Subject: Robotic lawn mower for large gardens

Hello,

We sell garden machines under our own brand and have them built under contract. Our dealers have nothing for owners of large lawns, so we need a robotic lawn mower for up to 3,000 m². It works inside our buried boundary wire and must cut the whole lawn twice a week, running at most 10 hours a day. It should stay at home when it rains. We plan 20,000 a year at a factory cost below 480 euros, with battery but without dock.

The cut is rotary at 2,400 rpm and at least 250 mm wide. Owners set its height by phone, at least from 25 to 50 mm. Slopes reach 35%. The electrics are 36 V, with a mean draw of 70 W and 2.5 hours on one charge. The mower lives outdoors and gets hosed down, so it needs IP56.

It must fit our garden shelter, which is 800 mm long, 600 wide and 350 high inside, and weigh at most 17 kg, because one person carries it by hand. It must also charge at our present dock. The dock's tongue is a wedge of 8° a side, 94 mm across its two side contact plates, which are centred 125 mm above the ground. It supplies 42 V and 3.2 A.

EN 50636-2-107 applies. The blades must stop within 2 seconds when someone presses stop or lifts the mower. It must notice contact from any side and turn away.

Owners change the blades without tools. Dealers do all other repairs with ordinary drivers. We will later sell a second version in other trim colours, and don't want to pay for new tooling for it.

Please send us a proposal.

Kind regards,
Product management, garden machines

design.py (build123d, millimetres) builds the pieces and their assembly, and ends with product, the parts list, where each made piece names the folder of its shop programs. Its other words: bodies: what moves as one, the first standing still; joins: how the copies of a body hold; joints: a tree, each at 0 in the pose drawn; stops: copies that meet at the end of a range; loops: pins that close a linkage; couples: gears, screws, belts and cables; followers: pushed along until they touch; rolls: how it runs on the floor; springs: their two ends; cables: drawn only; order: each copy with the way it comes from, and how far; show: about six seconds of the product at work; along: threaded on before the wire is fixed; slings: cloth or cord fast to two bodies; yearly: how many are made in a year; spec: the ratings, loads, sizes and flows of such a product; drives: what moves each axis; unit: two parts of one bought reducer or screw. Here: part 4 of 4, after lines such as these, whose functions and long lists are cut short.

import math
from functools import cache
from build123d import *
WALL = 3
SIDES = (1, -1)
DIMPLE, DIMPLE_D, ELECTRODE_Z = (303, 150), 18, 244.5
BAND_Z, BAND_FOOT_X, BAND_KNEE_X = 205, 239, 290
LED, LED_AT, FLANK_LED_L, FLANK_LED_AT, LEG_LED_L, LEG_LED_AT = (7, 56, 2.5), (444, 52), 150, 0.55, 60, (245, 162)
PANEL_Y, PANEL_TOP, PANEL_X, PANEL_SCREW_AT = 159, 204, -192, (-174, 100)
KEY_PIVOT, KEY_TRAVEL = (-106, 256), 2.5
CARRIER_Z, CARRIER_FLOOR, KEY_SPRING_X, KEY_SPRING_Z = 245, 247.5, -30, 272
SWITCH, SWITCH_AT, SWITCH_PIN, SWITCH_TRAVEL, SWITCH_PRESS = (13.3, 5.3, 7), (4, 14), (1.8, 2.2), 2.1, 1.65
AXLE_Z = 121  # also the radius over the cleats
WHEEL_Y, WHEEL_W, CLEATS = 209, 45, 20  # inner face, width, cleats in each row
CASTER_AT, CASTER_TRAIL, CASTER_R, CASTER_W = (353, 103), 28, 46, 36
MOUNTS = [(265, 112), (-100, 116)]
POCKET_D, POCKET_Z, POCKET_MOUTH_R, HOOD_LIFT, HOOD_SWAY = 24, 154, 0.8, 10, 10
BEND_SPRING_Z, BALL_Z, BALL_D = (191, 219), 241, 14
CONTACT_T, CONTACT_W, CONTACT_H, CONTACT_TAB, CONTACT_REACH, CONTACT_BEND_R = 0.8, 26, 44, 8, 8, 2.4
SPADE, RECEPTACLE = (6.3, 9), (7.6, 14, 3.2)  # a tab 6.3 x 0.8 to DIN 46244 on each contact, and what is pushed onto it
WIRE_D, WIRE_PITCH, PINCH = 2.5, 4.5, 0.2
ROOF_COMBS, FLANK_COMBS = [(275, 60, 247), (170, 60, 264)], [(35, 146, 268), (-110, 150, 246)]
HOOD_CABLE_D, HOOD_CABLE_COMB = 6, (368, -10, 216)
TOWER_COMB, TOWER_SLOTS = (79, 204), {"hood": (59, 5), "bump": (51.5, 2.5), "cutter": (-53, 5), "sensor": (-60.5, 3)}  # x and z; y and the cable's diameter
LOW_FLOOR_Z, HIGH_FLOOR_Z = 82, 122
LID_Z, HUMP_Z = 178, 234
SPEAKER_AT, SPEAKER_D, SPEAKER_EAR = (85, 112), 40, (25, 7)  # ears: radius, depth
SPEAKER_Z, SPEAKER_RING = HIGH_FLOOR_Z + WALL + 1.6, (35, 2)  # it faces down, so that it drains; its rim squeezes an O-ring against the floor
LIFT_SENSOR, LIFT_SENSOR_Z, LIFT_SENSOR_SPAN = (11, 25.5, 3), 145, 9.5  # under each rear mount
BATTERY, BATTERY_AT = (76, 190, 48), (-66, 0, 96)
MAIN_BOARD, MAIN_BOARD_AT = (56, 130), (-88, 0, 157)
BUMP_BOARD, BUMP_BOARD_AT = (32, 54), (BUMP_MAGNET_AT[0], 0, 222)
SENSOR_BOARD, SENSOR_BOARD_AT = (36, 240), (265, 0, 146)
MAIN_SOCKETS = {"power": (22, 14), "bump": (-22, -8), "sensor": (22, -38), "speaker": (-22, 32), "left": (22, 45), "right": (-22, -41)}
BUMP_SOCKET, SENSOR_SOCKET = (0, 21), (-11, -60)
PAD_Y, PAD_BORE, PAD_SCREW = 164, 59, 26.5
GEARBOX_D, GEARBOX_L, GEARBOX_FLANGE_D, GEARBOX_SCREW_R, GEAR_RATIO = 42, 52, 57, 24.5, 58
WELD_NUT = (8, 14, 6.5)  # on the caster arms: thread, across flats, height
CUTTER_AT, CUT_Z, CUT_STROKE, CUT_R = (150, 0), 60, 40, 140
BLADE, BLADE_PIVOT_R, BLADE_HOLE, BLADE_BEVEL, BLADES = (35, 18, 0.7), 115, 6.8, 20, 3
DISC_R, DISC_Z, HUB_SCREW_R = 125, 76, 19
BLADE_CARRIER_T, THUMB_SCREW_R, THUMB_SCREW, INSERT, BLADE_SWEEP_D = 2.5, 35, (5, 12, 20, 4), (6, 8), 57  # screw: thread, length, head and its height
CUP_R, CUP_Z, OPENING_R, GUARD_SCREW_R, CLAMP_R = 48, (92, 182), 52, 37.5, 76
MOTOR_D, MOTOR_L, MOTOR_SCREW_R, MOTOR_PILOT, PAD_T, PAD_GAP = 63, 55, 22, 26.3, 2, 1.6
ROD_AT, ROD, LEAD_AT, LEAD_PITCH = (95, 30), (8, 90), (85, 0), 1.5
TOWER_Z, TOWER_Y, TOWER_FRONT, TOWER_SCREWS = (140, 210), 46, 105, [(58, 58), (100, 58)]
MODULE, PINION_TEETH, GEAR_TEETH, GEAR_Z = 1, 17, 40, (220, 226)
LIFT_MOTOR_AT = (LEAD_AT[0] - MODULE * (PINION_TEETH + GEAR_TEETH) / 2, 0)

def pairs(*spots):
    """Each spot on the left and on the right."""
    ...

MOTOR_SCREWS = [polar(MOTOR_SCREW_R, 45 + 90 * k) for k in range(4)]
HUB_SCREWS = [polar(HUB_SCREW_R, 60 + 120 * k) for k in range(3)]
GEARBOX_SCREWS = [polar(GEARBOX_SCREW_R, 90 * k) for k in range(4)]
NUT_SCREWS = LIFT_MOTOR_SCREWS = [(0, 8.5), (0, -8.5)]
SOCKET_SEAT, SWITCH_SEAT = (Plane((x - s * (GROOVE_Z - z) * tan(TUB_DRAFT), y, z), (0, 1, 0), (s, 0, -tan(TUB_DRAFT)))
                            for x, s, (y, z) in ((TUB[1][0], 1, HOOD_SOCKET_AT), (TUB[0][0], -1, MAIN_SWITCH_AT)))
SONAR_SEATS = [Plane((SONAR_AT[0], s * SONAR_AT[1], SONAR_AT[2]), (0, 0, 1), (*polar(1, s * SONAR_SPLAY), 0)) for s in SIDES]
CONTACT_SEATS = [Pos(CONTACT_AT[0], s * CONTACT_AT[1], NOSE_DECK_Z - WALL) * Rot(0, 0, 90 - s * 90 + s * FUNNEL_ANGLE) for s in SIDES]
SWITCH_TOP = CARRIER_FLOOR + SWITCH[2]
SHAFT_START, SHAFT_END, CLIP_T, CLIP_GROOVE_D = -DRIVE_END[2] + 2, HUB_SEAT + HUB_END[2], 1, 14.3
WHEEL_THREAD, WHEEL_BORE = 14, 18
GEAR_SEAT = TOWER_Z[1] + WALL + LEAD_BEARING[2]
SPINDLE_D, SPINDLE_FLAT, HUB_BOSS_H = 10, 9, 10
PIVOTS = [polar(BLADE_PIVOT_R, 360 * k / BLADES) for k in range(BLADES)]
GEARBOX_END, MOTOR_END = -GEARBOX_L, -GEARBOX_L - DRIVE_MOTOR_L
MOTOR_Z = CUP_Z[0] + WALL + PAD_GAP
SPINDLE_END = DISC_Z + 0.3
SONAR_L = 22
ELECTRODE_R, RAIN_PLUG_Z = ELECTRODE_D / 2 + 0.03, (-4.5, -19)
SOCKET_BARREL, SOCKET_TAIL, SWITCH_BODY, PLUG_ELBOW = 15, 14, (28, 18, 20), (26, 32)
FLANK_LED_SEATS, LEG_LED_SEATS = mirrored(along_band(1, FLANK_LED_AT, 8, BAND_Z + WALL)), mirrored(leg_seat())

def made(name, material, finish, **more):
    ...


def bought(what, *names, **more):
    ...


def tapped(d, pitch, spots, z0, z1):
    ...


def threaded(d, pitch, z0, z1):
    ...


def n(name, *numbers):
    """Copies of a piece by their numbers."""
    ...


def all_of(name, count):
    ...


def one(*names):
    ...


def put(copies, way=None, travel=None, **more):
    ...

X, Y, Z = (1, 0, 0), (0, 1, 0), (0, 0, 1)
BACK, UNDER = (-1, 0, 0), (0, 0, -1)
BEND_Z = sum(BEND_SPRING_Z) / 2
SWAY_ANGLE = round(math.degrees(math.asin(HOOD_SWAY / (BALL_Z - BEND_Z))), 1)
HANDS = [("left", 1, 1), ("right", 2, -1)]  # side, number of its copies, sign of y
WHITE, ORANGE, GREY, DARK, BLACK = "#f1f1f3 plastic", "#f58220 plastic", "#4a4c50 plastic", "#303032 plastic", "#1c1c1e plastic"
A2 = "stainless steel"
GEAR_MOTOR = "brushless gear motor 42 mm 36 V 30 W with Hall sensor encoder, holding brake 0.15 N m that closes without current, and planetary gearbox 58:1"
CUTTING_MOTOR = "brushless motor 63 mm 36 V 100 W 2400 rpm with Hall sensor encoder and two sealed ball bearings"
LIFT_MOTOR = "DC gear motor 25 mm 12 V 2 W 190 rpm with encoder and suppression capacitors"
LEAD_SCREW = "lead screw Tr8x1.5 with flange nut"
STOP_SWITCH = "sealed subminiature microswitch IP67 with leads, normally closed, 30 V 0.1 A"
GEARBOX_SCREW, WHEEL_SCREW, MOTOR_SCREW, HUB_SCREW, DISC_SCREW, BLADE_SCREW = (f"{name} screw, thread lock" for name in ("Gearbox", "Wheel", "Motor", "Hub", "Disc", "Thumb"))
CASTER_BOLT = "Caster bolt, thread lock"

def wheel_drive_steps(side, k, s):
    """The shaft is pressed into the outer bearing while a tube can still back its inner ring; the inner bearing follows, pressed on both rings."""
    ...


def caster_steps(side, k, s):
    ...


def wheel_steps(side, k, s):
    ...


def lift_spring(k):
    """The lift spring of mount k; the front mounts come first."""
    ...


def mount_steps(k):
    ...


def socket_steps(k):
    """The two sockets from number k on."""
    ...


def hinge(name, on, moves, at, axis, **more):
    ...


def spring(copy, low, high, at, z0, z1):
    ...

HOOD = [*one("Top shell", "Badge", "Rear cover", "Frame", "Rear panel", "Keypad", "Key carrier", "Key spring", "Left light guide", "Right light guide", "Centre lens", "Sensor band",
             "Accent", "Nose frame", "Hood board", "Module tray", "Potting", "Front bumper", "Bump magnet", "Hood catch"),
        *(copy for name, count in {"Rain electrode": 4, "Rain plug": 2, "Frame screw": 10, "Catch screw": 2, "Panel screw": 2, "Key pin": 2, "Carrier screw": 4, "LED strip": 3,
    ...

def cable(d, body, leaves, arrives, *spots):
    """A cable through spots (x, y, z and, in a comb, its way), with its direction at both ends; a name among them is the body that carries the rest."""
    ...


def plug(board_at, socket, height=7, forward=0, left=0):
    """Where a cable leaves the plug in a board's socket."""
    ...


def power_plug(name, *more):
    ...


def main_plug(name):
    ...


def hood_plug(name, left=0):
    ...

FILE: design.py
def side_cables(side, k, s):
    sonar, contact, flank, leg = SONAR_SEATS[k - 1], Plane(CONTACT_SEATS[k - 1]), FLANK_LED_SEATS[k - 1], LEG_LED_SEATS[k - 1]
    ahead, up = flank.y_dir * math.copysign(1, flank.y_dir.X), leg.y_dir * math.copysign(1, leg.y_dir.Z)
    flank_led, leg_led, led_z = flank.from_local_coords((0, 0, 1.3)), leg.from_local_coords((0, 0, 1.3)), BAND_Z + WALL + 1.3
    dock = hood_plug("dock", 2 * s)
    return [
        cable(4.5, "chassis", (0, s, 0), BACK, power_plug(side, 3.5, 0, s * 6), (4, s * 117, 159), (24, s * 131, 153), (43, s * 119, 143), (44, s * 97, 134), (GEARBOX_D / 2 - 2, s * 85, AXLE_Z + 9)),
        cable(WIRE_D, "hood", Z, sonar.z_dir, hood_plug(side, s * 2), (402, s * 38, 198), (397, s * 56, 199), (405, s * 71, 191), sonar.from_local_coords((0, 0, -SONAR_L))),
        cable(WIRE_D, "hood", Z, X, hood_plug(side, -s * 2), (406, s * 31, 202), (418, s * 41, 213), (LED_AT[0] - 3, s * 46, BAND_Z + WALL + 1.5)),
        cable(WIRE_D, "hood", (-0.1, s, 0), -ahead, (LED_AT[0] - 2.9, s * (LED_AT[1] + LED[1] / 2 - 0.2), led_z), (438, s * 96, led_z), flank_led + ahead * (FLANK_LED_L / 2)),
        cable(WIRE_D, "hood", -ahead, -up, flank_led - ahead * (FLANK_LED_L / 2), (290, s * 204, 207), (274, s * 214, 198), leg_led + up * (LEG_LED_L / 2)),
        cable(WIRE_D, "hood", Z, Z, hood_plug(f"{side} rain"), (396, s * 46, 198), (372, s * 66, 202), (335, s * 112, 198), (308, s * 144, 206), (DIMPLE[0], s * DIMPLE[1], ELECTRODE_Z + RAIN_PLUG_Z[1])),
        cable(2.2, "hood", -contact.y_dir, UNDER, contact.from_local_coords((0, -CONTACT_TAB - 1 - RECEPTACLE[1], -CONTACT_T / 2)), (426.5, s * 8.5, 154), (415, s * 3, 157.5),
              (396, s * 2 - 4, 157.5), (384, dock[1] + 4, 167), (383, dock[1], 186), (393, dock[1], 197), dock)]


def in_combs(combs, lane):
    return [(x, y + lane * WIRE_PITCH, z, BACK) for x, y, z in combs]


def under_the_roof(socket, lane):
    """One of the four leads that run back from the hood board, in its lane of the combs."""
    x, y, z = hood_plug(socket, 3 * (lane - math.copysign(1, lane)))
    return [(x, y, z), (x - 9, y + 2, z + 20), (372, 32 + lane * WIRE_PITCH, 214), (340, 45 + lane * WIRE_PITCH, 226), *in_combs(ROOF_COMBS, lane)]


def in_tower(name):
    return TOWER_COMB[0], TOWER_SLOTS[name][0], TOWER_COMB[1], X


# Supply rails:
#   36 V, 10 A fuse: battery (42 V full; protection board and thermistor in the pack) to the power board, 2 x 1.5 mm2 and the thermistor's core,
#     and through the main switch, 2 x 1.5 mm2, which leaves nothing on the pack. A 2 A fuse guards the thinner lead on to the main board.
#   42 V, 3.2 A: dock, charging contacts, hood board (5 A fuse), hood cable, power board, battery. The power board reads the dock's voltage and the current,
#     and opens its charging MOSFET when the pack is full, hot or frozen; a diode keeps the contacts dead off the dock.
#   Motor rail 36 V, 10 A: behind a MOSFET of the power board, which is on only while both the stop loop and the RUN line are high, and whose output is read at each start.
#     Either stop switch opens the loop and any lift sensor drops RUN, whatever the controllers do. Gates of their own then shut all four motors' drivers,
#     and three relays fall back: they short the wheel motors' windings, and brake the disc through resistors. They do so too when the mower is switched off.
#   12 V, 0.5 A: power board's converter, for the gate drivers, the lift motor and its own 3.3 V.
#   5 V, 2 A: main board's converter, for loudspeaker, stop loop, Hall sensors, LED strips and ultrasonic sensors; the small boards take or make 3.3 V from it.
# Drives and inputs:
#   Wheel motors, limited to 1.7 A by shunt and comparator: the power board's two three-phase drivers; 3 phases and 5 Hall cores each.
#   Wheel brakes: fed from the motor rail, so that they close whenever it is off; 2 more cores in each wheel motor's lead, and 1.5 W each to stay open.
#   Cutting motor, limited to 6 A by shunt and comparator: MOSFET bridge of the power board; 3 phases of 1 mm2 and 5 Hall cores, with a loop for the lift.
#   Lift motor, limited to 0.4 A, and its encoder: H bridge of the power board; 6 cores. It finds its zero at the upper stop.
#   Stop key: two switches in series, 2 cores each to the hood board, which watches their midpoint; on through the hood cable to the power board.
#   Bumps: the bump board's three-axis Hall sensor follows the hood's magnet; 4 cores to the main board.
#   Front lift sensors and wire coils: sensor board, 6 cores to the main board. Rear lift sensors: 3 cores each to the main board.
#   Loudspeaker: the main board's amplifier. Tilt sensor and radio: on the main board.
#   Ultrasonic sensors, LED strips, rain electrodes and keypad: hood board, which talks RS-485 through the hood cable and the power board.
# Each lead ends in a keyed plug in a board's socket, a sealed one on the hood board, where two leads share a pin through a sealed splice; these plugs are not drawn
CABLES = [
    cable(4, "chassis", BACK, UNDER, (BATTERY_AT[0] - BATTERY[0] / 2, 50, 128), (-122, 50, 134), (-127, 50, 152), (-112, 50, 178), (-78, 48, 197), (-55, 45, 189), power_plug("battery", 11)),
    cable(4, "chassis", Z, UNDER, SWITCH_SEAT.from_local_coords((0, -SWITCH_BODY[1] / 2, 2 - SWITCH_BODY[2])), (-119, 84, 157), (-106, 70, 174), (-82, 66, 190), (-52, 66, 190), power_plug("switch", 11)),
    cable(3.5, "chassis", Z, UNDER, main_plug("power"), (-63, 4, 186), (-53, -28, 187), power_plug("main")),
    cable(TOWER_SLOTS["bump"][1], "chassis", Z, (0, -1, 0), main_plug("bump"), (-102, -2, 192), (-62, 24, 212), (0, 43, 212), in_tower("bump"), (108, 54, 210), (128, 47, 222),
          plug(BUMP_BOARD_AT, BUMP_SOCKET, 2.5, 0, 6)),
    *(cable(1.3, "chassis", Z, X, plug(MAIN_BOARD_AT, MAIN_SOCKETS["speaker"], left=s), (-104, 40 + s, 179), (-82, 72 + s, 170), (-65 - s, 100, 160), (-42, 136 + s, 155), (25, 141 + s, 160),
            (52 + s, 130, 151), (SPEAKER_AT[0] - 10.8, SPEAKER_AT[1] + 2 * s, SPEAKER_Z + 14)) for s in SIDES),
    cable(WIRE_D, "chassis", X, UNDER, (MOUNTS[1][0] + LIFT_SENSOR[0] / 2, MOUNTS[1][1], LIFT_SENSOR_Z + 1.5), (-80, 114, 147), (-70, 103, 154), (-67, 86, 165), (-66, 66, 178), (-66, 51, 179), main_plug("left")),
    cable(WIRE_D, "chassis", BACK, UNDER, (MOUNTS[1][0] - LIFT_SENSOR[0] / 2, -MOUNTS[1][1], LIFT_SENSOR_Z + 1.5), (-118, -113, 147), (-124, -100, 154), (-120, -82, 165), (-112, -62, 178), (-110, -47, 179),
          main_plug("right")),
    cable(TOWER_SLOTS["sensor"][1], "chassis", Z, X, main_plug("sensor"), (-60, -46, 184), (-10, -66, 195), in_tower("sensor"), (175, -68, 190), (212, -62, 163), plug(SENSOR_BOARD_AT, SENSOR_SOCKET, 3, -7)),
    cable(3, "chassis", Z, Z, power_plug("lift"), (30, -42, 179), (39, -54, 179), (45, -60, 159), (43, -53, 137), (47, -34, 132), (54, -9, 134), (*LIFT_MOTOR_AT, TOWER_Z[1] - 62)),
    cable(TOWER_SLOTS["cutter"][1], "chassis", Z, UNDER, power_plug("cutter", 11), (24, -10, 194), (27, -40, 203), (50, -54, 204), in_tower("cutter"), (140, -56, 211), (175, -36, 214),
          "cutter", (176, -5, 200), (CUTTER_AT[0] + 20, 0, MOTOR_Z + MOTOR_L)),
    cable(TOWER_SLOTS["hood"][1], "chassis", Z, X, power_plug("hood", 11), (-42, 15, 196), (-10, 50, 203), in_tower("hood"), (150, 64, 200), (189, 66, 178), (214, 52, 153), (234, 20, 142), (262, 3, 139),
          SOCKET_SEAT.from_local_coords((0, 0, -SOCKET_TAIL))),
    cable(HOOD_CABLE_D, "chassis", SOCKET_SEAT.y_dir, UNDER, SOCKET_SEAT.from_local_coords((0, PLUG_ELBOW[1], PLUG_ELBOW[0])), (328, -6, 196), (343, -11, 215), "hood", (*HOOD_CABLE_COMB, X), hood_plug("chassis")),
    *(lead for hand in HANDS for lead in side_cables(*hand)),
    cable(WIRE_D, "hood", Z, Z, *under_the_roof("rear", 0.5), *in_combs(FLANK_COMBS, -0.5), (-152, 122, 212), (-167, 60, 186), (-167, 18, 176), (-173, 4, 168), (-185, 0, 165.9, BACK), (PANEL_X - 1.5, 0, PANEL_TOP - 30)),
    cable(WIRE_D, "hood", Z, (0, -1, 0), *under_the_roof("rear", 1.5), *in_combs(FLANK_COMBS, 0.5), (-154, 127, 213), (-172, 69, 189), (PANEL_X + 9, 28, PANEL_TOP - 4)),
    *(cable(WIRE_D, "hood", Z, BACK, *under_the_roof("stop", s / 2 - 1), (SWITCH_AT[0] + SWITCH[0] / 2, s * SWITCH_AT[1], CARRIER_FLOOR + 4)) for s in SIDES),
]
product = {
    "name": "Robotic lawn mower",
    "yearly": 20000,
    "pieces": {
        **made("Top shell", "ASA", WHITE), **made("Badge", "ASA", ORANGE), **made("Rear cover", "ASA", ORANGE), **made("Accent", "ASA", ORANGE),
        **made("Stop key", "ASA", ORANGE), **made("Key carrier", "ASA", BLACK), **made("Sensor band", "ASA", DARK), **made("Rear panel", "PC", WHITE),
        **made("Frame", "PP", DARK), **made("Front bumper", "PP", DARK), **made("Nose frame", "PP-GF30", DARK), **made("Module tray", "ABS", BLACK),
        **made("Hood catch", "stainless steel 304", "stainless steel"),
        **made("Left light guide", "PC", "#dfe2e4 plastic"), **made("Right light guide", "PC", "#dfe2e4 plastic"), **made("Centre lens", "PC", "#dfe2e4 plastic"),
        **made("Sensor sleeve", "rubber EPDM", "black rubber"), **made("Rain electrode", "stainless steel 304", "stainless steel"),
        **made("Charging contact", "phosphor bronze", "nickel", flexible=True),  # drawn as the dock's tongue holds it; free, it stands 4 degrees further in
        **made("Lower housing", "PP-GF30", BLACK), **made("Upper housing", "PP-GF30", BLACK), **made("Rim seal", "foam", "black rubber"),  # closed-cell EPDM
        **made("Battery cover", "PP-GF30", BLACK), **made("Battery pad", "foam", "black rubber"),
        # The boards in the chassis are lacquered against damp; the step is not listed
        **made("Main board", "FR4", "green"), **made("Power board", "FR4", "green"), **made("Bump board", "FR4", "green"), **made("Sensor board", "FR4", "green"),
        **made("Hood board", "FR4", "green"),
        **made("Plunger", "PA6-GF30", BLACK), **made("Mount cap", "PA6-GF30", BLACK), **made("Ball stud", "PA6", BLACK),
        **made("Mount socket", "rubber EPDM", "black rubber"), **made("Mount boot", "rubber EPDM", "black rubber"), **made("Socket plate", "stainless steel 304", "stainless steel"),
        **made("Front lift spring", "stainless steel 304", "stainless steel"), **made("Rear lift spring", "stainless steel 304", "stainless steel"), **made("Bending spring", "stainless steel 304", "stainless steel", flexible=True),
        **made("Key spring", "stainless steel 304", "stainless steel"),
        **made("Axle housing", "PBT-GF30", BLACK),
        **made("Wheel shaft", "stainless steel 303", "stainless steel", threads=tapped(6, 1, [(0, 0)], SHAFT_END, SHAFT_END - WHEEL_THREAD)),
        **made("Wheel", "PP-GF30", DARK), **made("Tyre", "TPE", "#2a2a2c rubber"), **made("Wheel cover", "ASA", GREY), **made("Wheel ring", "ASA", ORANGE),
        **made("Left caster arm", "stainless steel 304", "stainless steel"), **made("Right caster arm", "stainless steel 304", "stainless steel"),
        **made("Caster hub", "PBT-GF30", DARK), **made("Caster tyre", "rubber EPDM", "#2a2a2c rubber"), **made("Dust cap", "TPE", "black rubber"),
        **made("Short spacer", "stainless steel 304", "stainless steel"), **made("Long spacer", "stainless steel 304", "stainless steel"),
        **made("Lift tower", "PA6-GF30", BLACK), **made("Motor cup", "PA6-GF30", BLACK), **made("Motor pad", "rubber EPDM", "black rubber"),
        **made("Lift gear", "acetal (POM)", WHITE), **made("Lift pinion", "PA6", WHITE),
        **made("Bellows", "rubber EPDM", "black rubber"), **made("Clamp ring", "PP-GF30", BLACK), **made("Cutter housing", "PP-GF30", BLACK),
        **made("Driver hub", "aluminium A380", "aluminium", threads=tapped(5, 0.8, HUB_SCREWS, DISC_Z, DISC_Z + HUB_BOSS_H)),
        **made("Disc", "PA6-GF30", BLACK), **made("Blade", "stainless steel 420", "stainless steel"), **made("Blade pin", "stainless steel 304", "stainless steel"),
        **made("Blade carrier", "PA6-GF30", BLACK),

        **bought("TAPPING 5x16", "Axle screw", "Tower screw", "Bellows screw", "Cutter housing screw", "Mount screw", "Frame screw", "Panel screw", "Carrier screw",
                 "Band screw", "Accent screw", "Bumper screw", "Skirt screw", "Socket screw", "Catch screw"),
        **bought("TAPPING 5x20", "Nose frame screw"), **bought("TAPPING 6x25", "Housing screw", "Battery screw"), **bought("TAPPING 3x12", "Nut screw"),
        **bought("TAPPING 3x8", "Board screw", "Sensor board screw", "Bump board screw", "Hood board screw", "Module tray screw", "Contact screw", "Loudspeaker screw", "Bearing screw",
                 "Lift sensor screw"),
        # The screws that turn or shake come with a patch of locking compound on their threads.
        **bought("ISO7380 M5x12", MOTOR_SCREW, HUB_SCREW, DISC_SCREW, finish=A2), **bought("ISO7380 M4x10", GEARBOX_SCREW, finish=A2),
        **bought("ISO7380 M6x12", WHEEL_SCREW, finish=A2), **bought("ISO4762 M8x45", CASTER_BOLT, finish=A2),
        **bought("hexagon weld nut M8 without collar, 14 across flats, 6.5 high", "Caster weld nut", material="stainless steel 304", finish=A2,
                 threads=tapped(8, 1.25, [(0, 0)], 0, WELD_NUT[2])),
        **bought("knurled thumb screw DIN 653 M5 x 12", BLADE_SCREW, material="stainless steel 303", finish=A2, threads=threaded(5, 0.8, 0, -THUMB_SCREW[1])),
        **bought("ISO7045 M3x8", "Lift motor screw"), **bought("INSERT M5x8", "Disc insert"),
        **bought("washer 6.4 x 30 x 1.25", "Wheel washer", material="stainless steel 304", finish="stainless steel"),
        **bought("washer ISO 7093 5.3 x 15 x 1.2", "Hub washer", "Skirt washer", material="stainless steel 304", finish=A2),
        **bought("washer ISO 7093 3.2 x 9 x 0.8", "Bearing washer", material="stainless steel 304", finish=A2),
        **bought("bonded sealing washer M4, 4.1 x 7.2 x 1", "Sealing washer", material="stainless steel 304", finish=A2),
        **bought("circlip DIN 471 15 x 1", "Circlip", material="spring steel", finish="blackened steel", flexible=True), **bought("DIN6799 3.2", "Gear clip"),
        **{f"{place} bearing {ring} ring": {"bought": f"ball bearing {size}-2RS", "material": "steel", "finish": "steel"}
           for place, size in (("Axle", 6002), ("Caster", 608), ("Lead", 625)) for ring in ("inner", "outer")},
        **bought("ORING 60x2", "Axle O ring"), **bought("ORING 35x2", "Loudspeaker O ring"), **bought("ORING 26x1.5", "Mount O ring"), **bought("ORING 12x1.5", "Panel O ring", "Vent O ring"),
        **bought("radial shaft seal 20 x 34 x 7", "Lip seal", material="rubber NBR", finish="black rubber", grams=6),
        **bought("ISO2338 8x90", "Guide rod"), **bought("MAGNET 10x3", "Plunger magnet", "Bump magnet"),
        **bought("grooved pin ISO 8741 4 x 14", "Key pin", material="stainless steel 303", finish=A2),
        **bought(STOP_SWITCH, "Stop switch", material="PBT-GF30", finish=BLACK, grams=1.5), **bought(STOP_SWITCH, "Stop switch pin", material="acetal (POM)", finish=WHITE, grams=0.1),
        **bought("ISO4035 M12x1.5", "Gland nut"), **bought("ISO4035 M12x1", "Panel nut", finish=A2),
        **bought("screw-in ePTFE membrane vent M12x1.5 IP67", "Membrane vent", material="PA6", finish=BLACK, grams=2, threads=threaded(12, 1.5, 0, -10)),
        **bought("hybrid panel connector M12, Y-coded, 4 x 6 A and 4 x 0.5 A, 50 V, IP67, with lead", "Hood socket", material="brass", finish="nickel", grams=22,
                 threads=threaded(12, 1, -WALL, SOCKET_BARREL)),
        **bought("moulded angled connector M12, Y-coded, IP67, with coupling nut", "Hood plug", material="PA6", finish=BLACK, grams=18, threads=tapped(12, 1, [(0, 0)], 7, SOCKET_BARREL)),
        **bought("toggle switch 60 V DC 15 A with sealing boot IP67, bush M12x1, with leads", "Main switch", material="PA6", finish=BLACK, grams=25, threads=threaded(12, 1, -WALL, 8)),
        **bought("flange-mounted unipolar Hall switch 5 V with lead, on over 25 mT and off under 12 mT", "Rear lift sensor", material="PA6", finish=BLACK, grams=2),
        **bought("insulated flat receptacle 6.3 x 0.8 DIN 46245", "Contact plug", material="brass", finish="#2a5fb0 plastic", grams=1),
        **bought("sealed two-way socket for 2 mm pins at 5 mm", "Rain plug", material="PA6", finish=BLACK, grams=1),
        # The potting flows round the board's parts, for which no room is drawn
        **bought("soft polyurethane potting resin, Shore A 60", "Potting", material="polyurethane rubber", finish="black rubber", grams=60),
        **bought(GEAR_MOTOR, "Wheel gearbox", material="steel", finish="steel", grams=330, threads=tapped(4, 0.7, GEARBOX_SCREWS, 0, -9)),
        **bought(GEAR_MOTOR, "Gearbox output", material="steel", finish="steel", grams=120),
        **bought(GEAR_MOTOR, "Wheel motor stator", material="steel", finish="zinc steel", grams=430),
        **bought(GEAR_MOTOR, "Wheel motor rotor", material="steel", finish="steel", grams=120),
        **bought(CUTTING_MOTOR, "Cutting motor stator", material="steel", finish="zinc steel", grams=600, threads=tapped(5, 0.8, MOTOR_SCREWS, MOTOR_Z, MOTOR_Z + 9)),
        **bought(CUTTING_MOTOR, "Cutting motor rotor", material="steel", finish="steel", grams=250, threads=tapped(5, 0.8, [(0, 0)], SPINDLE_END, SPINDLE_END + 13)),
        **bought(LIFT_MOTOR, "Lift motor", material="steel", finish="zinc steel", grams=95, threads=tapped(3, 0.5, LIFT_MOTOR_SCREWS, TOWER_Z[1], TOWER_Z[1] - 6)),
        **bought(LIFT_MOTOR, "Lift motor shaft", material="steel", finish="steel", grams=4),
        **bought(LEAD_SCREW, "Lead screw", material="stainless steel 304", finish="stainless steel", grams=30),
        **bought(LEAD_SCREW, "Lead nut", material="brass", finish="brass", grams=13),
        **bought("lithium-ion battery pack 36 V 7 Ah 252 Wh with protection board and thermistor", "Battery", material="ABS", finish="#2a5fb0 plastic", grams=1300),
        **bought("waterproof loudspeaker 40 mm 8 ohm 2 W", "Loudspeaker", material="ABS", finish=BLACK, grams=25),
        **bought("sealed ultrasonic sensor 40 kHz 5 V with driver", "Ultrasonic sensor", material="aluminium", finish=DARK, grams=8),
        **bought("adhesive side-emitting RGB LED strip 5 V 1 W IP67", "LED strip", material="PC", finish=WHITE, grams=3),
        **bought("adhesive side-emitting RGB LED strip 5 V 0.8 W IP67, 150 long", "Flank LED strip", material="PC", finish=WHITE, grams=5),
        **bought("adhesive RGB LED strip 5 V 0.3 W IP67, 60 long", "Leg LED strip", material="PC", finish=WHITE, grams=2),
        **bought("adhesive membrane keypad with three keys", "Keypad", material="PET", finish=GREY, grams=4),
    },
    "bodies": {
        "chassis": one("Lower housing"),
        **{f"{side} wheel": [*(f"{name}-{k}" for name in ("Wheel", "Tyre", "Wheel cover", "Wheel ring", "Wheel washer", WHEEL_SCREW, "Wheel shaft", "Circlip", "Gearbox output")),
                             *n("Axle bearing inner ring", 2 * k - 1, 2 * k)] for side, k, _ in HANDS},
        **{f"{side} rotor": n("Wheel motor rotor", k) for side, k, _ in HANDS},
        **{f"{side} caster": [f"{side.capitalize()} caster arm-1", *n("Caster bearing inner ring", 2 * k - 1, 2 * k, 2 * k + 3, 2 * k + 4),
                              *(f"{name}-{j}" for name in (CASTER_BOLT, "Caster weld nut", "Short spacer", "Long spacer") for j in (k, k + 2))] for side, k, _ in HANDS},
        **{f"{side} caster wheel": [*n("Caster hub", k), *n("Caster tyre", k), *n("Caster bearing outer ring", 2 * k + 3, 2 * k + 4)] for side, k, _ in HANDS},
        "cutter": [*one("Motor cup", "Motor pad", "Cutting motor stator", "Cutter housing", "Lead nut"), *all_of(MOTOR_SCREW, 4), *all_of("Cutter housing screw", 3), *all_of("Nut screw", 2)],
        "disc": [*one("Cutting motor rotor", "Driver hub", "Hub washer", HUB_SCREW, "Disc", "Blade carrier"), *all_of(DISC_SCREW, 3),
                 *(copy for name in ("Blade pin", "Disc insert", BLADE_SCREW) for copy in all_of(name, BLADES))],
        **{f"blade {k}": n("Blade", k) for k in range(1, BLADES + 1)},
        "lead screw": one("Lead screw", "Lift gear", "Gear clip", "Lead bearing inner ring"),
        "lift pinion": one("Lift motor shaft", "Lift pinion"),
        "plungers": [*all_of("Plunger", 4), *all_of("Plunger magnet", 4)],  # each rises on its own, and the hood can tilt on them
        **{f"stud {k}": n("Ball stud", k) + n("Bending spring", k) for k in range(1, 5)},
        "hood": HOOD,
        "stop key": one("Stop key"),
        **{f"{side} switch": n("Stop switch pin", k) for side, k, _ in HANDS},
    },
    "joins": [
        *([f"Axle bearing outer ring-{j}", f"Axle housing-{(j + 1) // 2}", "press"] for j in range(1, 5)),
        *([f"Axle bearing inner ring-{j}", f"Wheel shaft-{(j + 1) // 2}", "press"] for j in range(1, 5)),
        *([f"Caster bearing outer ring-{j}", "Lower housing-1" if j < 5 else f"Caster hub-{(j - 3) // 2}", "press"] for j in range(1, 9)),
        *([f"Caster weld nut-{j}", f"{side.capitalize()} caster arm-1", "weld"] for side, k, _ in HANDS for j in (k, k + 2)),
        *([f"{a}-{k}", b if b[-1].isdigit() else f"{b}-{k}", how] for k in (1, 2) for a, b, how in (
            ("Lip seal", "Axle housing", "press"), ("Circlip", "Wheel shaft", "snap"), ("Tyre", "Wheel", "overmould"), ("Wheel cover", "Wheel", "snap"),
            ("Wheel ring", "Wheel cover", "weld"), ("Caster tyre", "Caster hub", "snap"), ("Dust cap", "Lower housing-1", "press"),
            ("Contact plug", "Charging contact", "press"), ("Key pin", "Key carrier-1", "press"), ("Sensor sleeve", "Sensor band-1", "snap"), ("Ultrasonic sensor", "Sensor sleeve", "press"),
            ("Stop switch", "Key carrier-1", "snap"), ("Battery pad", "Battery-1", "glue"))),
        *([f"{a}-{k}", f"{b}-{k}", how] for k in range(1, 5) for a, b, how in (
            ("Bending spring", "Ball stud", "press"), ("Bending spring", "Plunger", "press"), ("Mount boot", "Mount cap", "press"), ("Plunger magnet", "Plunger", "glue"))),
        *([f"Rain electrode-{k}", other, "press"] for k in range(1, 5) for other in ("Top shell-1", f"Rain plug-{(k + 1) // 2}")),
        *([f"Mount socket-{k}", "Top shell-1" if k < 3 else "Rear cover-1", "press"] for k in range(1, 5)),
        *([f"{a}-{k}", f"{b}-1", "press"] for k in range(1, BLADES + 1) for a, b in (("Blade pin", "Blade carrier"), ("Disc insert", "Disc"))),
        *([*one(a, b), how] for a, b, how in (
            ("Lead bearing outer ring", "Lift tower", "press"), ("Gear clip", "Lead screw", "snap"), ("Lift pinion", "Lift motor shaft", "press"), ("Bump magnet", "Top shell", "glue"),
            ("Badge", "Top shell", "glue"), ("Keypad", "Rear panel", "glue"), ("Potting", "Module tray", "glue"))),
        *([f"LED strip-{k}", f"{name}-1", "glue"] for k, name in enumerate(("Left light guide", "Right light guide", "Rear panel"), 1)),
        *([f"{place} LED strip-{k}", f"{side.capitalize()} light guide-1", "glue"] for side, k, _ in HANDS for place in ("Flank", "Leg")),
    ],

    "joints": [
        *(hinge(f"{side} wheel", "chassis", f"{side} wheel", (0, s * WHEEL_Y, AXLE_Z), Y) for side, _, s in HANDS),
        *(hinge(f"{side} rotor", "chassis", f"{side} rotor", (0, s * (PAD_Y + GEARBOX_END), AXLE_Z), Y) for side, _, s in HANDS),
        *(hinge(f"{side} swivel", "chassis", f"{side} caster", (CASTER_AT[0], s * CASTER_AT[1], HIGH_FLOOR_Z), Z) for side, _, s in HANDS),
        *(hinge(f"{side} caster wheel", f"{side} caster", f"{side} caster wheel", (CASTER_AT[0] - CASTER_TRAIL, s * CASTER_AT[1], CASTER_R), Y) for side, _, s in HANDS),
        {"name": "cutting height", "type": "slide", "on": "chassis", "moves": "cutter", "at": [*LEAD_AT, CUP_Z[1]], "axis": Z, "range": [-CUT_STROKE, 0]},
        hinge("lead screw", "chassis", "lead screw", (*LEAD_AT, GEAR_SEAT), Z),
        hinge("lift pinion", "chassis", "lift pinion", (*LIFT_MOTOR_AT, TOWER_Z[1]), Z),
        hinge("disc", "cutter", "disc", (*CUTTER_AT, MOTOR_Z), Z),
        *(hinge(f"blade {k}", "disc", f"blade {k}", (CUTTER_AT[0] + x, y, CUT_Z), Z) for k, (x, y) in enumerate(PIVOTS, 1)),
        {"name": "hood lift", "type": "slide", "on": "chassis", "moves": "plungers", "at": [*MOUNTS[0], LID_Z], "axis": Z, "range": [0, HOOD_LIFT]},
        # The springs bend and the balls turn every way, so the hood sways as far sideways; only fore and aft is listed
        *(hinge("hood bump" if k == 1 else f"mount {k}", "plungers", f"stud {k}", (*at, BEND_Z), Y, range=[-SWAY_ANGLE, SWAY_ANGLE], flexes=f"Bending spring-{k}")
          for k, at in enumerate(pairs(*MOUNTS), 1)),
        hinge("hood ball", "stud 1", "hood", (*MOUNTS[0], BALL_Z), Y, range=[-SWAY_ANGLE, SWAY_ANGLE]),
        hinge("stop key", "hood", "stop key", (KEY_PIVOT[0], 0, KEY_PIVOT[1]), Y, range=[0, KEY_TRAVEL]),
        *({"name": f"{side} switch", "type": "slide", "on": "hood", "moves": f"{side} switch", "at": [0, s * SWITCH_AT[1], SWITCH_TOP], "axis": Z, "range": [-SWITCH_TRAVEL, 0]}
          for side, _, s in HANDS),
    ],
    "stops": [
        {"joint": "cutting height", "at": 0, "between": one("Motor cup", "Lift tower")}, {"joint": "cutting height", "at": -CUT_STROKE, "between": one("Motor cup", "Lower housing")},
        {"joint": "hood lift", "at": 0, "between": one("Plunger", "Upper housing")}, {"joint": "hood lift", "at": HOOD_LIFT, "between": one("Plunger", "Mount cap")},
        {"joint": "hood lift", "at": HOOD_LIFT, "between": one("Hood catch", "Lower housing")},
        {"joint": "hood bump", "at": -SWAY_ANGLE, "between": one("Nose frame", "Lower housing")}, {"joint": "hood bump", "at": SWAY_ANGLE, "between": one("Frame", "Lower housing")},
        {"joint": "stop key", "at": 0, "between": one("Stop key", "Top shell")}, {"joint": "stop key", "at": KEY_TRAVEL, "between": one("Stop key", "Key carrier")},
        *({"joint": f"{side} switch", "at": at, "between": n("Stop switch pin", k) + n("Stop switch", k)} for side, k, _ in HANDS for at in (-SWITCH_TRAVEL, 0)),
    ],
    "followers": [{"joint": f"{side} switch", "between": [f"Stop switch pin-{k}", "Stop key-1"], "toward": 1} for side, k, _ in HANDS],
    "loops": [{"type": "ball", "between": [f"stud {k}", "hood"], "at": [*at, BALL_Z], "axis": Y} for k, at in enumerate(pairs(*MOUNTS), 1) if k > 1],
    "couples": [
        *({"follows": f"{side} rotor", "drive": f"{side} wheel", "ratio": GEAR_RATIO, "between": n("Wheel motor rotor", k) + n("Gearbox output", k), "unit": True} for side, k, _ in HANDS),
        {"follows": "lead screw", "drive": "cutting height", "ratio": -360 / LEAD_PITCH, "between": one("Lead screw", "Lead nut"), "unit": True},
        {"follows": "lift pinion", "drive": "lead screw", "ratio": -GEAR_TEETH / PINION_TEETH, "between": one("Lift pinion", "Lift gear")},
    ],
    # When the power is off, relays short the wheel motors and brake the disc, the wheel motors' own brakes hold the wheels, and the lead screw locks itself.
    "drives": [
        *({"joint": f"{side} wheel", "by": n("Wheel motor stator", k) + n("Wheel motor rotor", k), "rated": 5, "peak": 10, "speed": 215} for side, k, _ in HANDS),
        {"joint": "disc", "by": one("Cutting motor stator", "Cutting motor rotor"), "rated": 0.35, "peak": 0.8, "speed": 14400},
        {"joint": "cutting height", "by": one("Lift motor", "Lift motor shaft"), "rated": 120, "peak": 250, "speed": 2},
    ],
    "springs": [
        *(spring(lift_spring(k), "plungers", "chassis", at, POCKET_Z + WALL, LID_Z) for k, at in enumerate(pairs(*MOUNTS), 1)),
        *(spring(f"Bending spring-{k}", "plungers", f"stud {k}", at, *BEND_SPRING_Z) for k, at in enumerate(pairs(*MOUNTS), 1)),
        spring("Key spring-1", "hood", "stop key", (KEY_SPRING_X, 0), CARRIER_FLOOR, KEY_SPRING_Z),
    ],
    # Rubber pleats that fold and unfold with the joint, and never go taut
    "slings": [["Bellows-1", "chassis", "cutter"], *([f"Mount boot-{k}", "chassis", f"stud {k}"] for k in range(1, 5))],
    "rolls": {"along": X, "wheels": [*([f"{side} wheel", f"Tyre-{k}"] for side, k, _ in HANDS), *([f"{side} caster wheel", f"Caster tyre-{k}"] for side, k, _ in HANDS)]},
    "cables": CABLES,
    "order": [
        put("Lower housing-1"),
        *(step for k, (name, seat) in enumerate((("Hood socket", SOCKET_SEAT), ("Main switch", SWITCH_SEAT)), 1) for step in (
            {"group": name, "steps": [put(one(name)), put(n("Panel O ring", k), seat.z_dir, 30)]}, put(f"@{name}", -seat.z_dir, 30), put(n("Panel nut", k), seat.z_dir, 26))),
        put("Loudspeaker O ring-1", Z, 45), put("Loudspeaker-1", Z, 45), put(all_of("Loudspeaker screw", 2), Z, 12), put(all_of("Guide rod", 2), Z, 45),
        {"group": "cutter", "steps": [
            put("Motor cup-1"), put("Motor pad-1", Z, 120), put(one("Cutting motor stator", "Cutting motor rotor"), Z, 140), put(all_of(MOTOR_SCREW, 4), UNDER, 15),
            put(one("Lead screw", "Lead nut"), Z, 80), put(all_of("Nut screw", 2), Z, 15)]},
        put("@cutter", Z, 145),
        {"group": "lift", "steps": [
            put("Lift tower-1"), put(one("Lead bearing inner ring", "Lead bearing outer ring"), Z, 10), put(all_of("Bearing washer", 2), Z, 5), put(all_of("Bearing screw", 2), Z, 12),
            put(one("Lift motor", "Lift motor shaft"), UNDER, 90), put(all_of("Lift motor screw", 2), Z, 12), put("Lift pinion-1", Z, 12)]},
        put("@lift", Z, 95), put(all_of("Tower screw", 4), Z, 20), put("Lift gear-1", Z, 15), put("Gear clip-1", BACK, 8), put("Bump board-1", Z, 12), put(all_of("Bump board screw", 4), Z, 12),
        put("Bellows-1", UNDER, 50), put("Clamp ring-1", UNDER, 50), put(all_of("Bellows screw", 6), UNDER, 20),
        *(step for hand in HANDS for step in wheel_drive_steps(*hand)),
        put("Battery-1", Z, 80), put(all_of("Battery pad", 2), Z, 25), put("Battery cover-1", Z, 70), put(all_of("Battery screw", 4), Z, 30),
        put(all_of("Rear lift sensor", 2), Z, 25), put(all_of("Lift sensor screw", 4), Z, 12),
        put(one("Main board", "Power board", "Sensor board"), Z, 30), put(all_of("Board screw", 12) + all_of("Sensor board screw", 4), Z, 12), put("Rim seal-1", Z, 10),
        {"group": "lid", "steps": [
            put("Upper housing-1"), put("Vent O ring-1", Z, 5), put("Membrane vent-1", Z, 12), put("Gland nut-1", UNDER, 12), *(step for k in range(1, 5) for step in mount_steps(k))]},
        put("@lid", Z, 80), put(all_of("Housing screw", 12), Z, 30),
        put("Cutter housing-1", UNDER, 25), put(all_of("Cutter housing screw", 3), UNDER, 20), put("Driver hub-1", UNDER, 20), put("Hub washer-1", UNDER, 6), put(one(HUB_SCREW), UNDER, 15),
        {"group": "disc", "steps": [put("Disc-1"), put(all_of("Disc insert", BLADES), Z, 12)]}, put("@disc", UNDER, 25), put(all_of(DISC_SCREW, 3), UNDER, 15),
        {"group": "blades", "steps": [put("Blade carrier-1"), put(all_of("Blade pin", BLADES), UNDER, 16), put(all_of("Blade", BLADES), Z, 12)]},
        put("@blades", UNDER, 20), put(all_of(BLADE_SCREW, BLADES), UNDER, 15),
        *(step for hand in HANDS for step in caster_steps(*hand) + wheel_steps(*hand)),
        {"group": "hood", "steps": [
            put("Top shell-1"), put("Badge-1", Z, 10), put(all_of("Rain electrode", 4), Z, 16), put(all_of("Rain plug", 2), UNDER, 12), put("Bump magnet-1", UNDER, 6), *socket_steps(1),
            *(step for k, name in enumerate(("Left light guide", "Right light guide"), 1) for step in (
                {"group": name, "steps": [put(f"{name}-1"), put(n("LED strip", k) + n("Flank LED strip", k), Z, 16), put(n("Leg LED strip", k), LEG_LED_SEATS[k - 1].z_dir, 10)]},
                put(f"@{name}", UNDER, 100))),
            put("Centre lens-1", X, 40),
            {"group": "band", "steps": [put("Sensor band-1"), *(put(n(name, k), -seat.z_dir, 18) for name in ("Sensor sleeve", "Ultrasonic sensor") for k, seat in enumerate(SONAR_SEATS, 1))]},
            put("@band", UNDER, 80), put(all_of("Band screw", 3), UNDER, 20),
            {"group": "back", "steps": [
                put("Rear cover-1"), *socket_steps(3),
                {"group": "key", "steps": [
                    put("Key carrier-1"), *(put(n("Stop switch", k) + n("Stop switch pin", k), Z, 12) for _, k, _ in HANDS),
                    put("Key spring-1", Z, 10), put("Stop key-1", Z, 35), *(put(n("Key pin", k), (0, s, 0), 18) for _, k, s in HANDS)]},
                put("@key", UNDER, 60), put(all_of("Carrier screw", 4), UNDER, 20),
                {"group": "panel", "steps": [put("Rear panel-1"), put("Keypad-1", BACK, 5), put("LED strip-3", UNDER, 50)]},
                put("@panel", UNDER, 50), put(all_of("Panel screw", 2), UNDER, 20)]},
            put("@back", BACK, 20), put("Frame-1", UNDER, 220), put(all_of("Frame screw", 10), UNDER, 20),
            {"group": "nose", "steps": [
                put("Nose frame-1"), put(all_of("Charging contact", 2), UNDER, 70), put(all_of("Contact screw", 2), UNDER, 12),
                *(put(n("Contact plug", k), -Plane(seat).y_dir, 9) for k, seat in enumerate(CONTACT_SEATS, 1)), put("Front bumper-1", X, 120), put(all_of("Bumper screw", 2), BACK, 20),
                {"group": "module", "steps": [put("Module tray-1"), put("Hood board-1", Z, 20), put(all_of("Hood board screw", 4), Z, 12), put("Potting-1", in_place="poured")]},
                put("@module", Z, 25), put(all_of("Module tray screw", 2), Z, 12), put("Accent-1", Z, 70), put(all_of("Accent screw", 4), UNDER, 20)]},
            put("@nose", path=[[0, 0, -30], [320, 0, 0]]), put(all_of("Nose frame screw", 2), UNDER, 60), put(all_of("Skirt washer", 2), UNDER, 5), put(all_of("Skirt screw", 2), UNDER, 20)]},
        # The hood is wired by itself. Its one cable is plugged in from below, between the casters, once it sits on its studs.
        put("@hood", Z, 200), put("Hood plug-1", path=[list(SOCKET_SEAT.z_dir * 12), [0, 0, -110]]), put("Hood catch-1", UNDER, 80), put(all_of("Catch screw", 2), UNDER, 20),
    ],
    "show": [
        {"move": {"cutting height": -25}, "seconds": 1},
        {"move": {"roll": 500, "disc": 1440}, "seconds": 2, "steady": True},
        {"move": {"hood bump": -SWAY_ANGLE}, "seconds": 0.3},
        {"move": {"hood bump": 0, "roll": 350, "left swivel": 180, "right swivel": 180, "disc": 2160}, "seconds": 1.2},
        {"move": {"stop key": KEY_TRAVEL}, "seconds": 0.3},
        {"move": {"stop key": 0, "cutting height": 0}, "seconds": 1.2},
    ],
    "spec": {"size": [700, 520, 290], "grams": 14900, "volts": 36, "watts": 70, "run_hours": 2.5, "ip": 56, "use": "lawn mower, outdoor", "rpm": 2400},
}
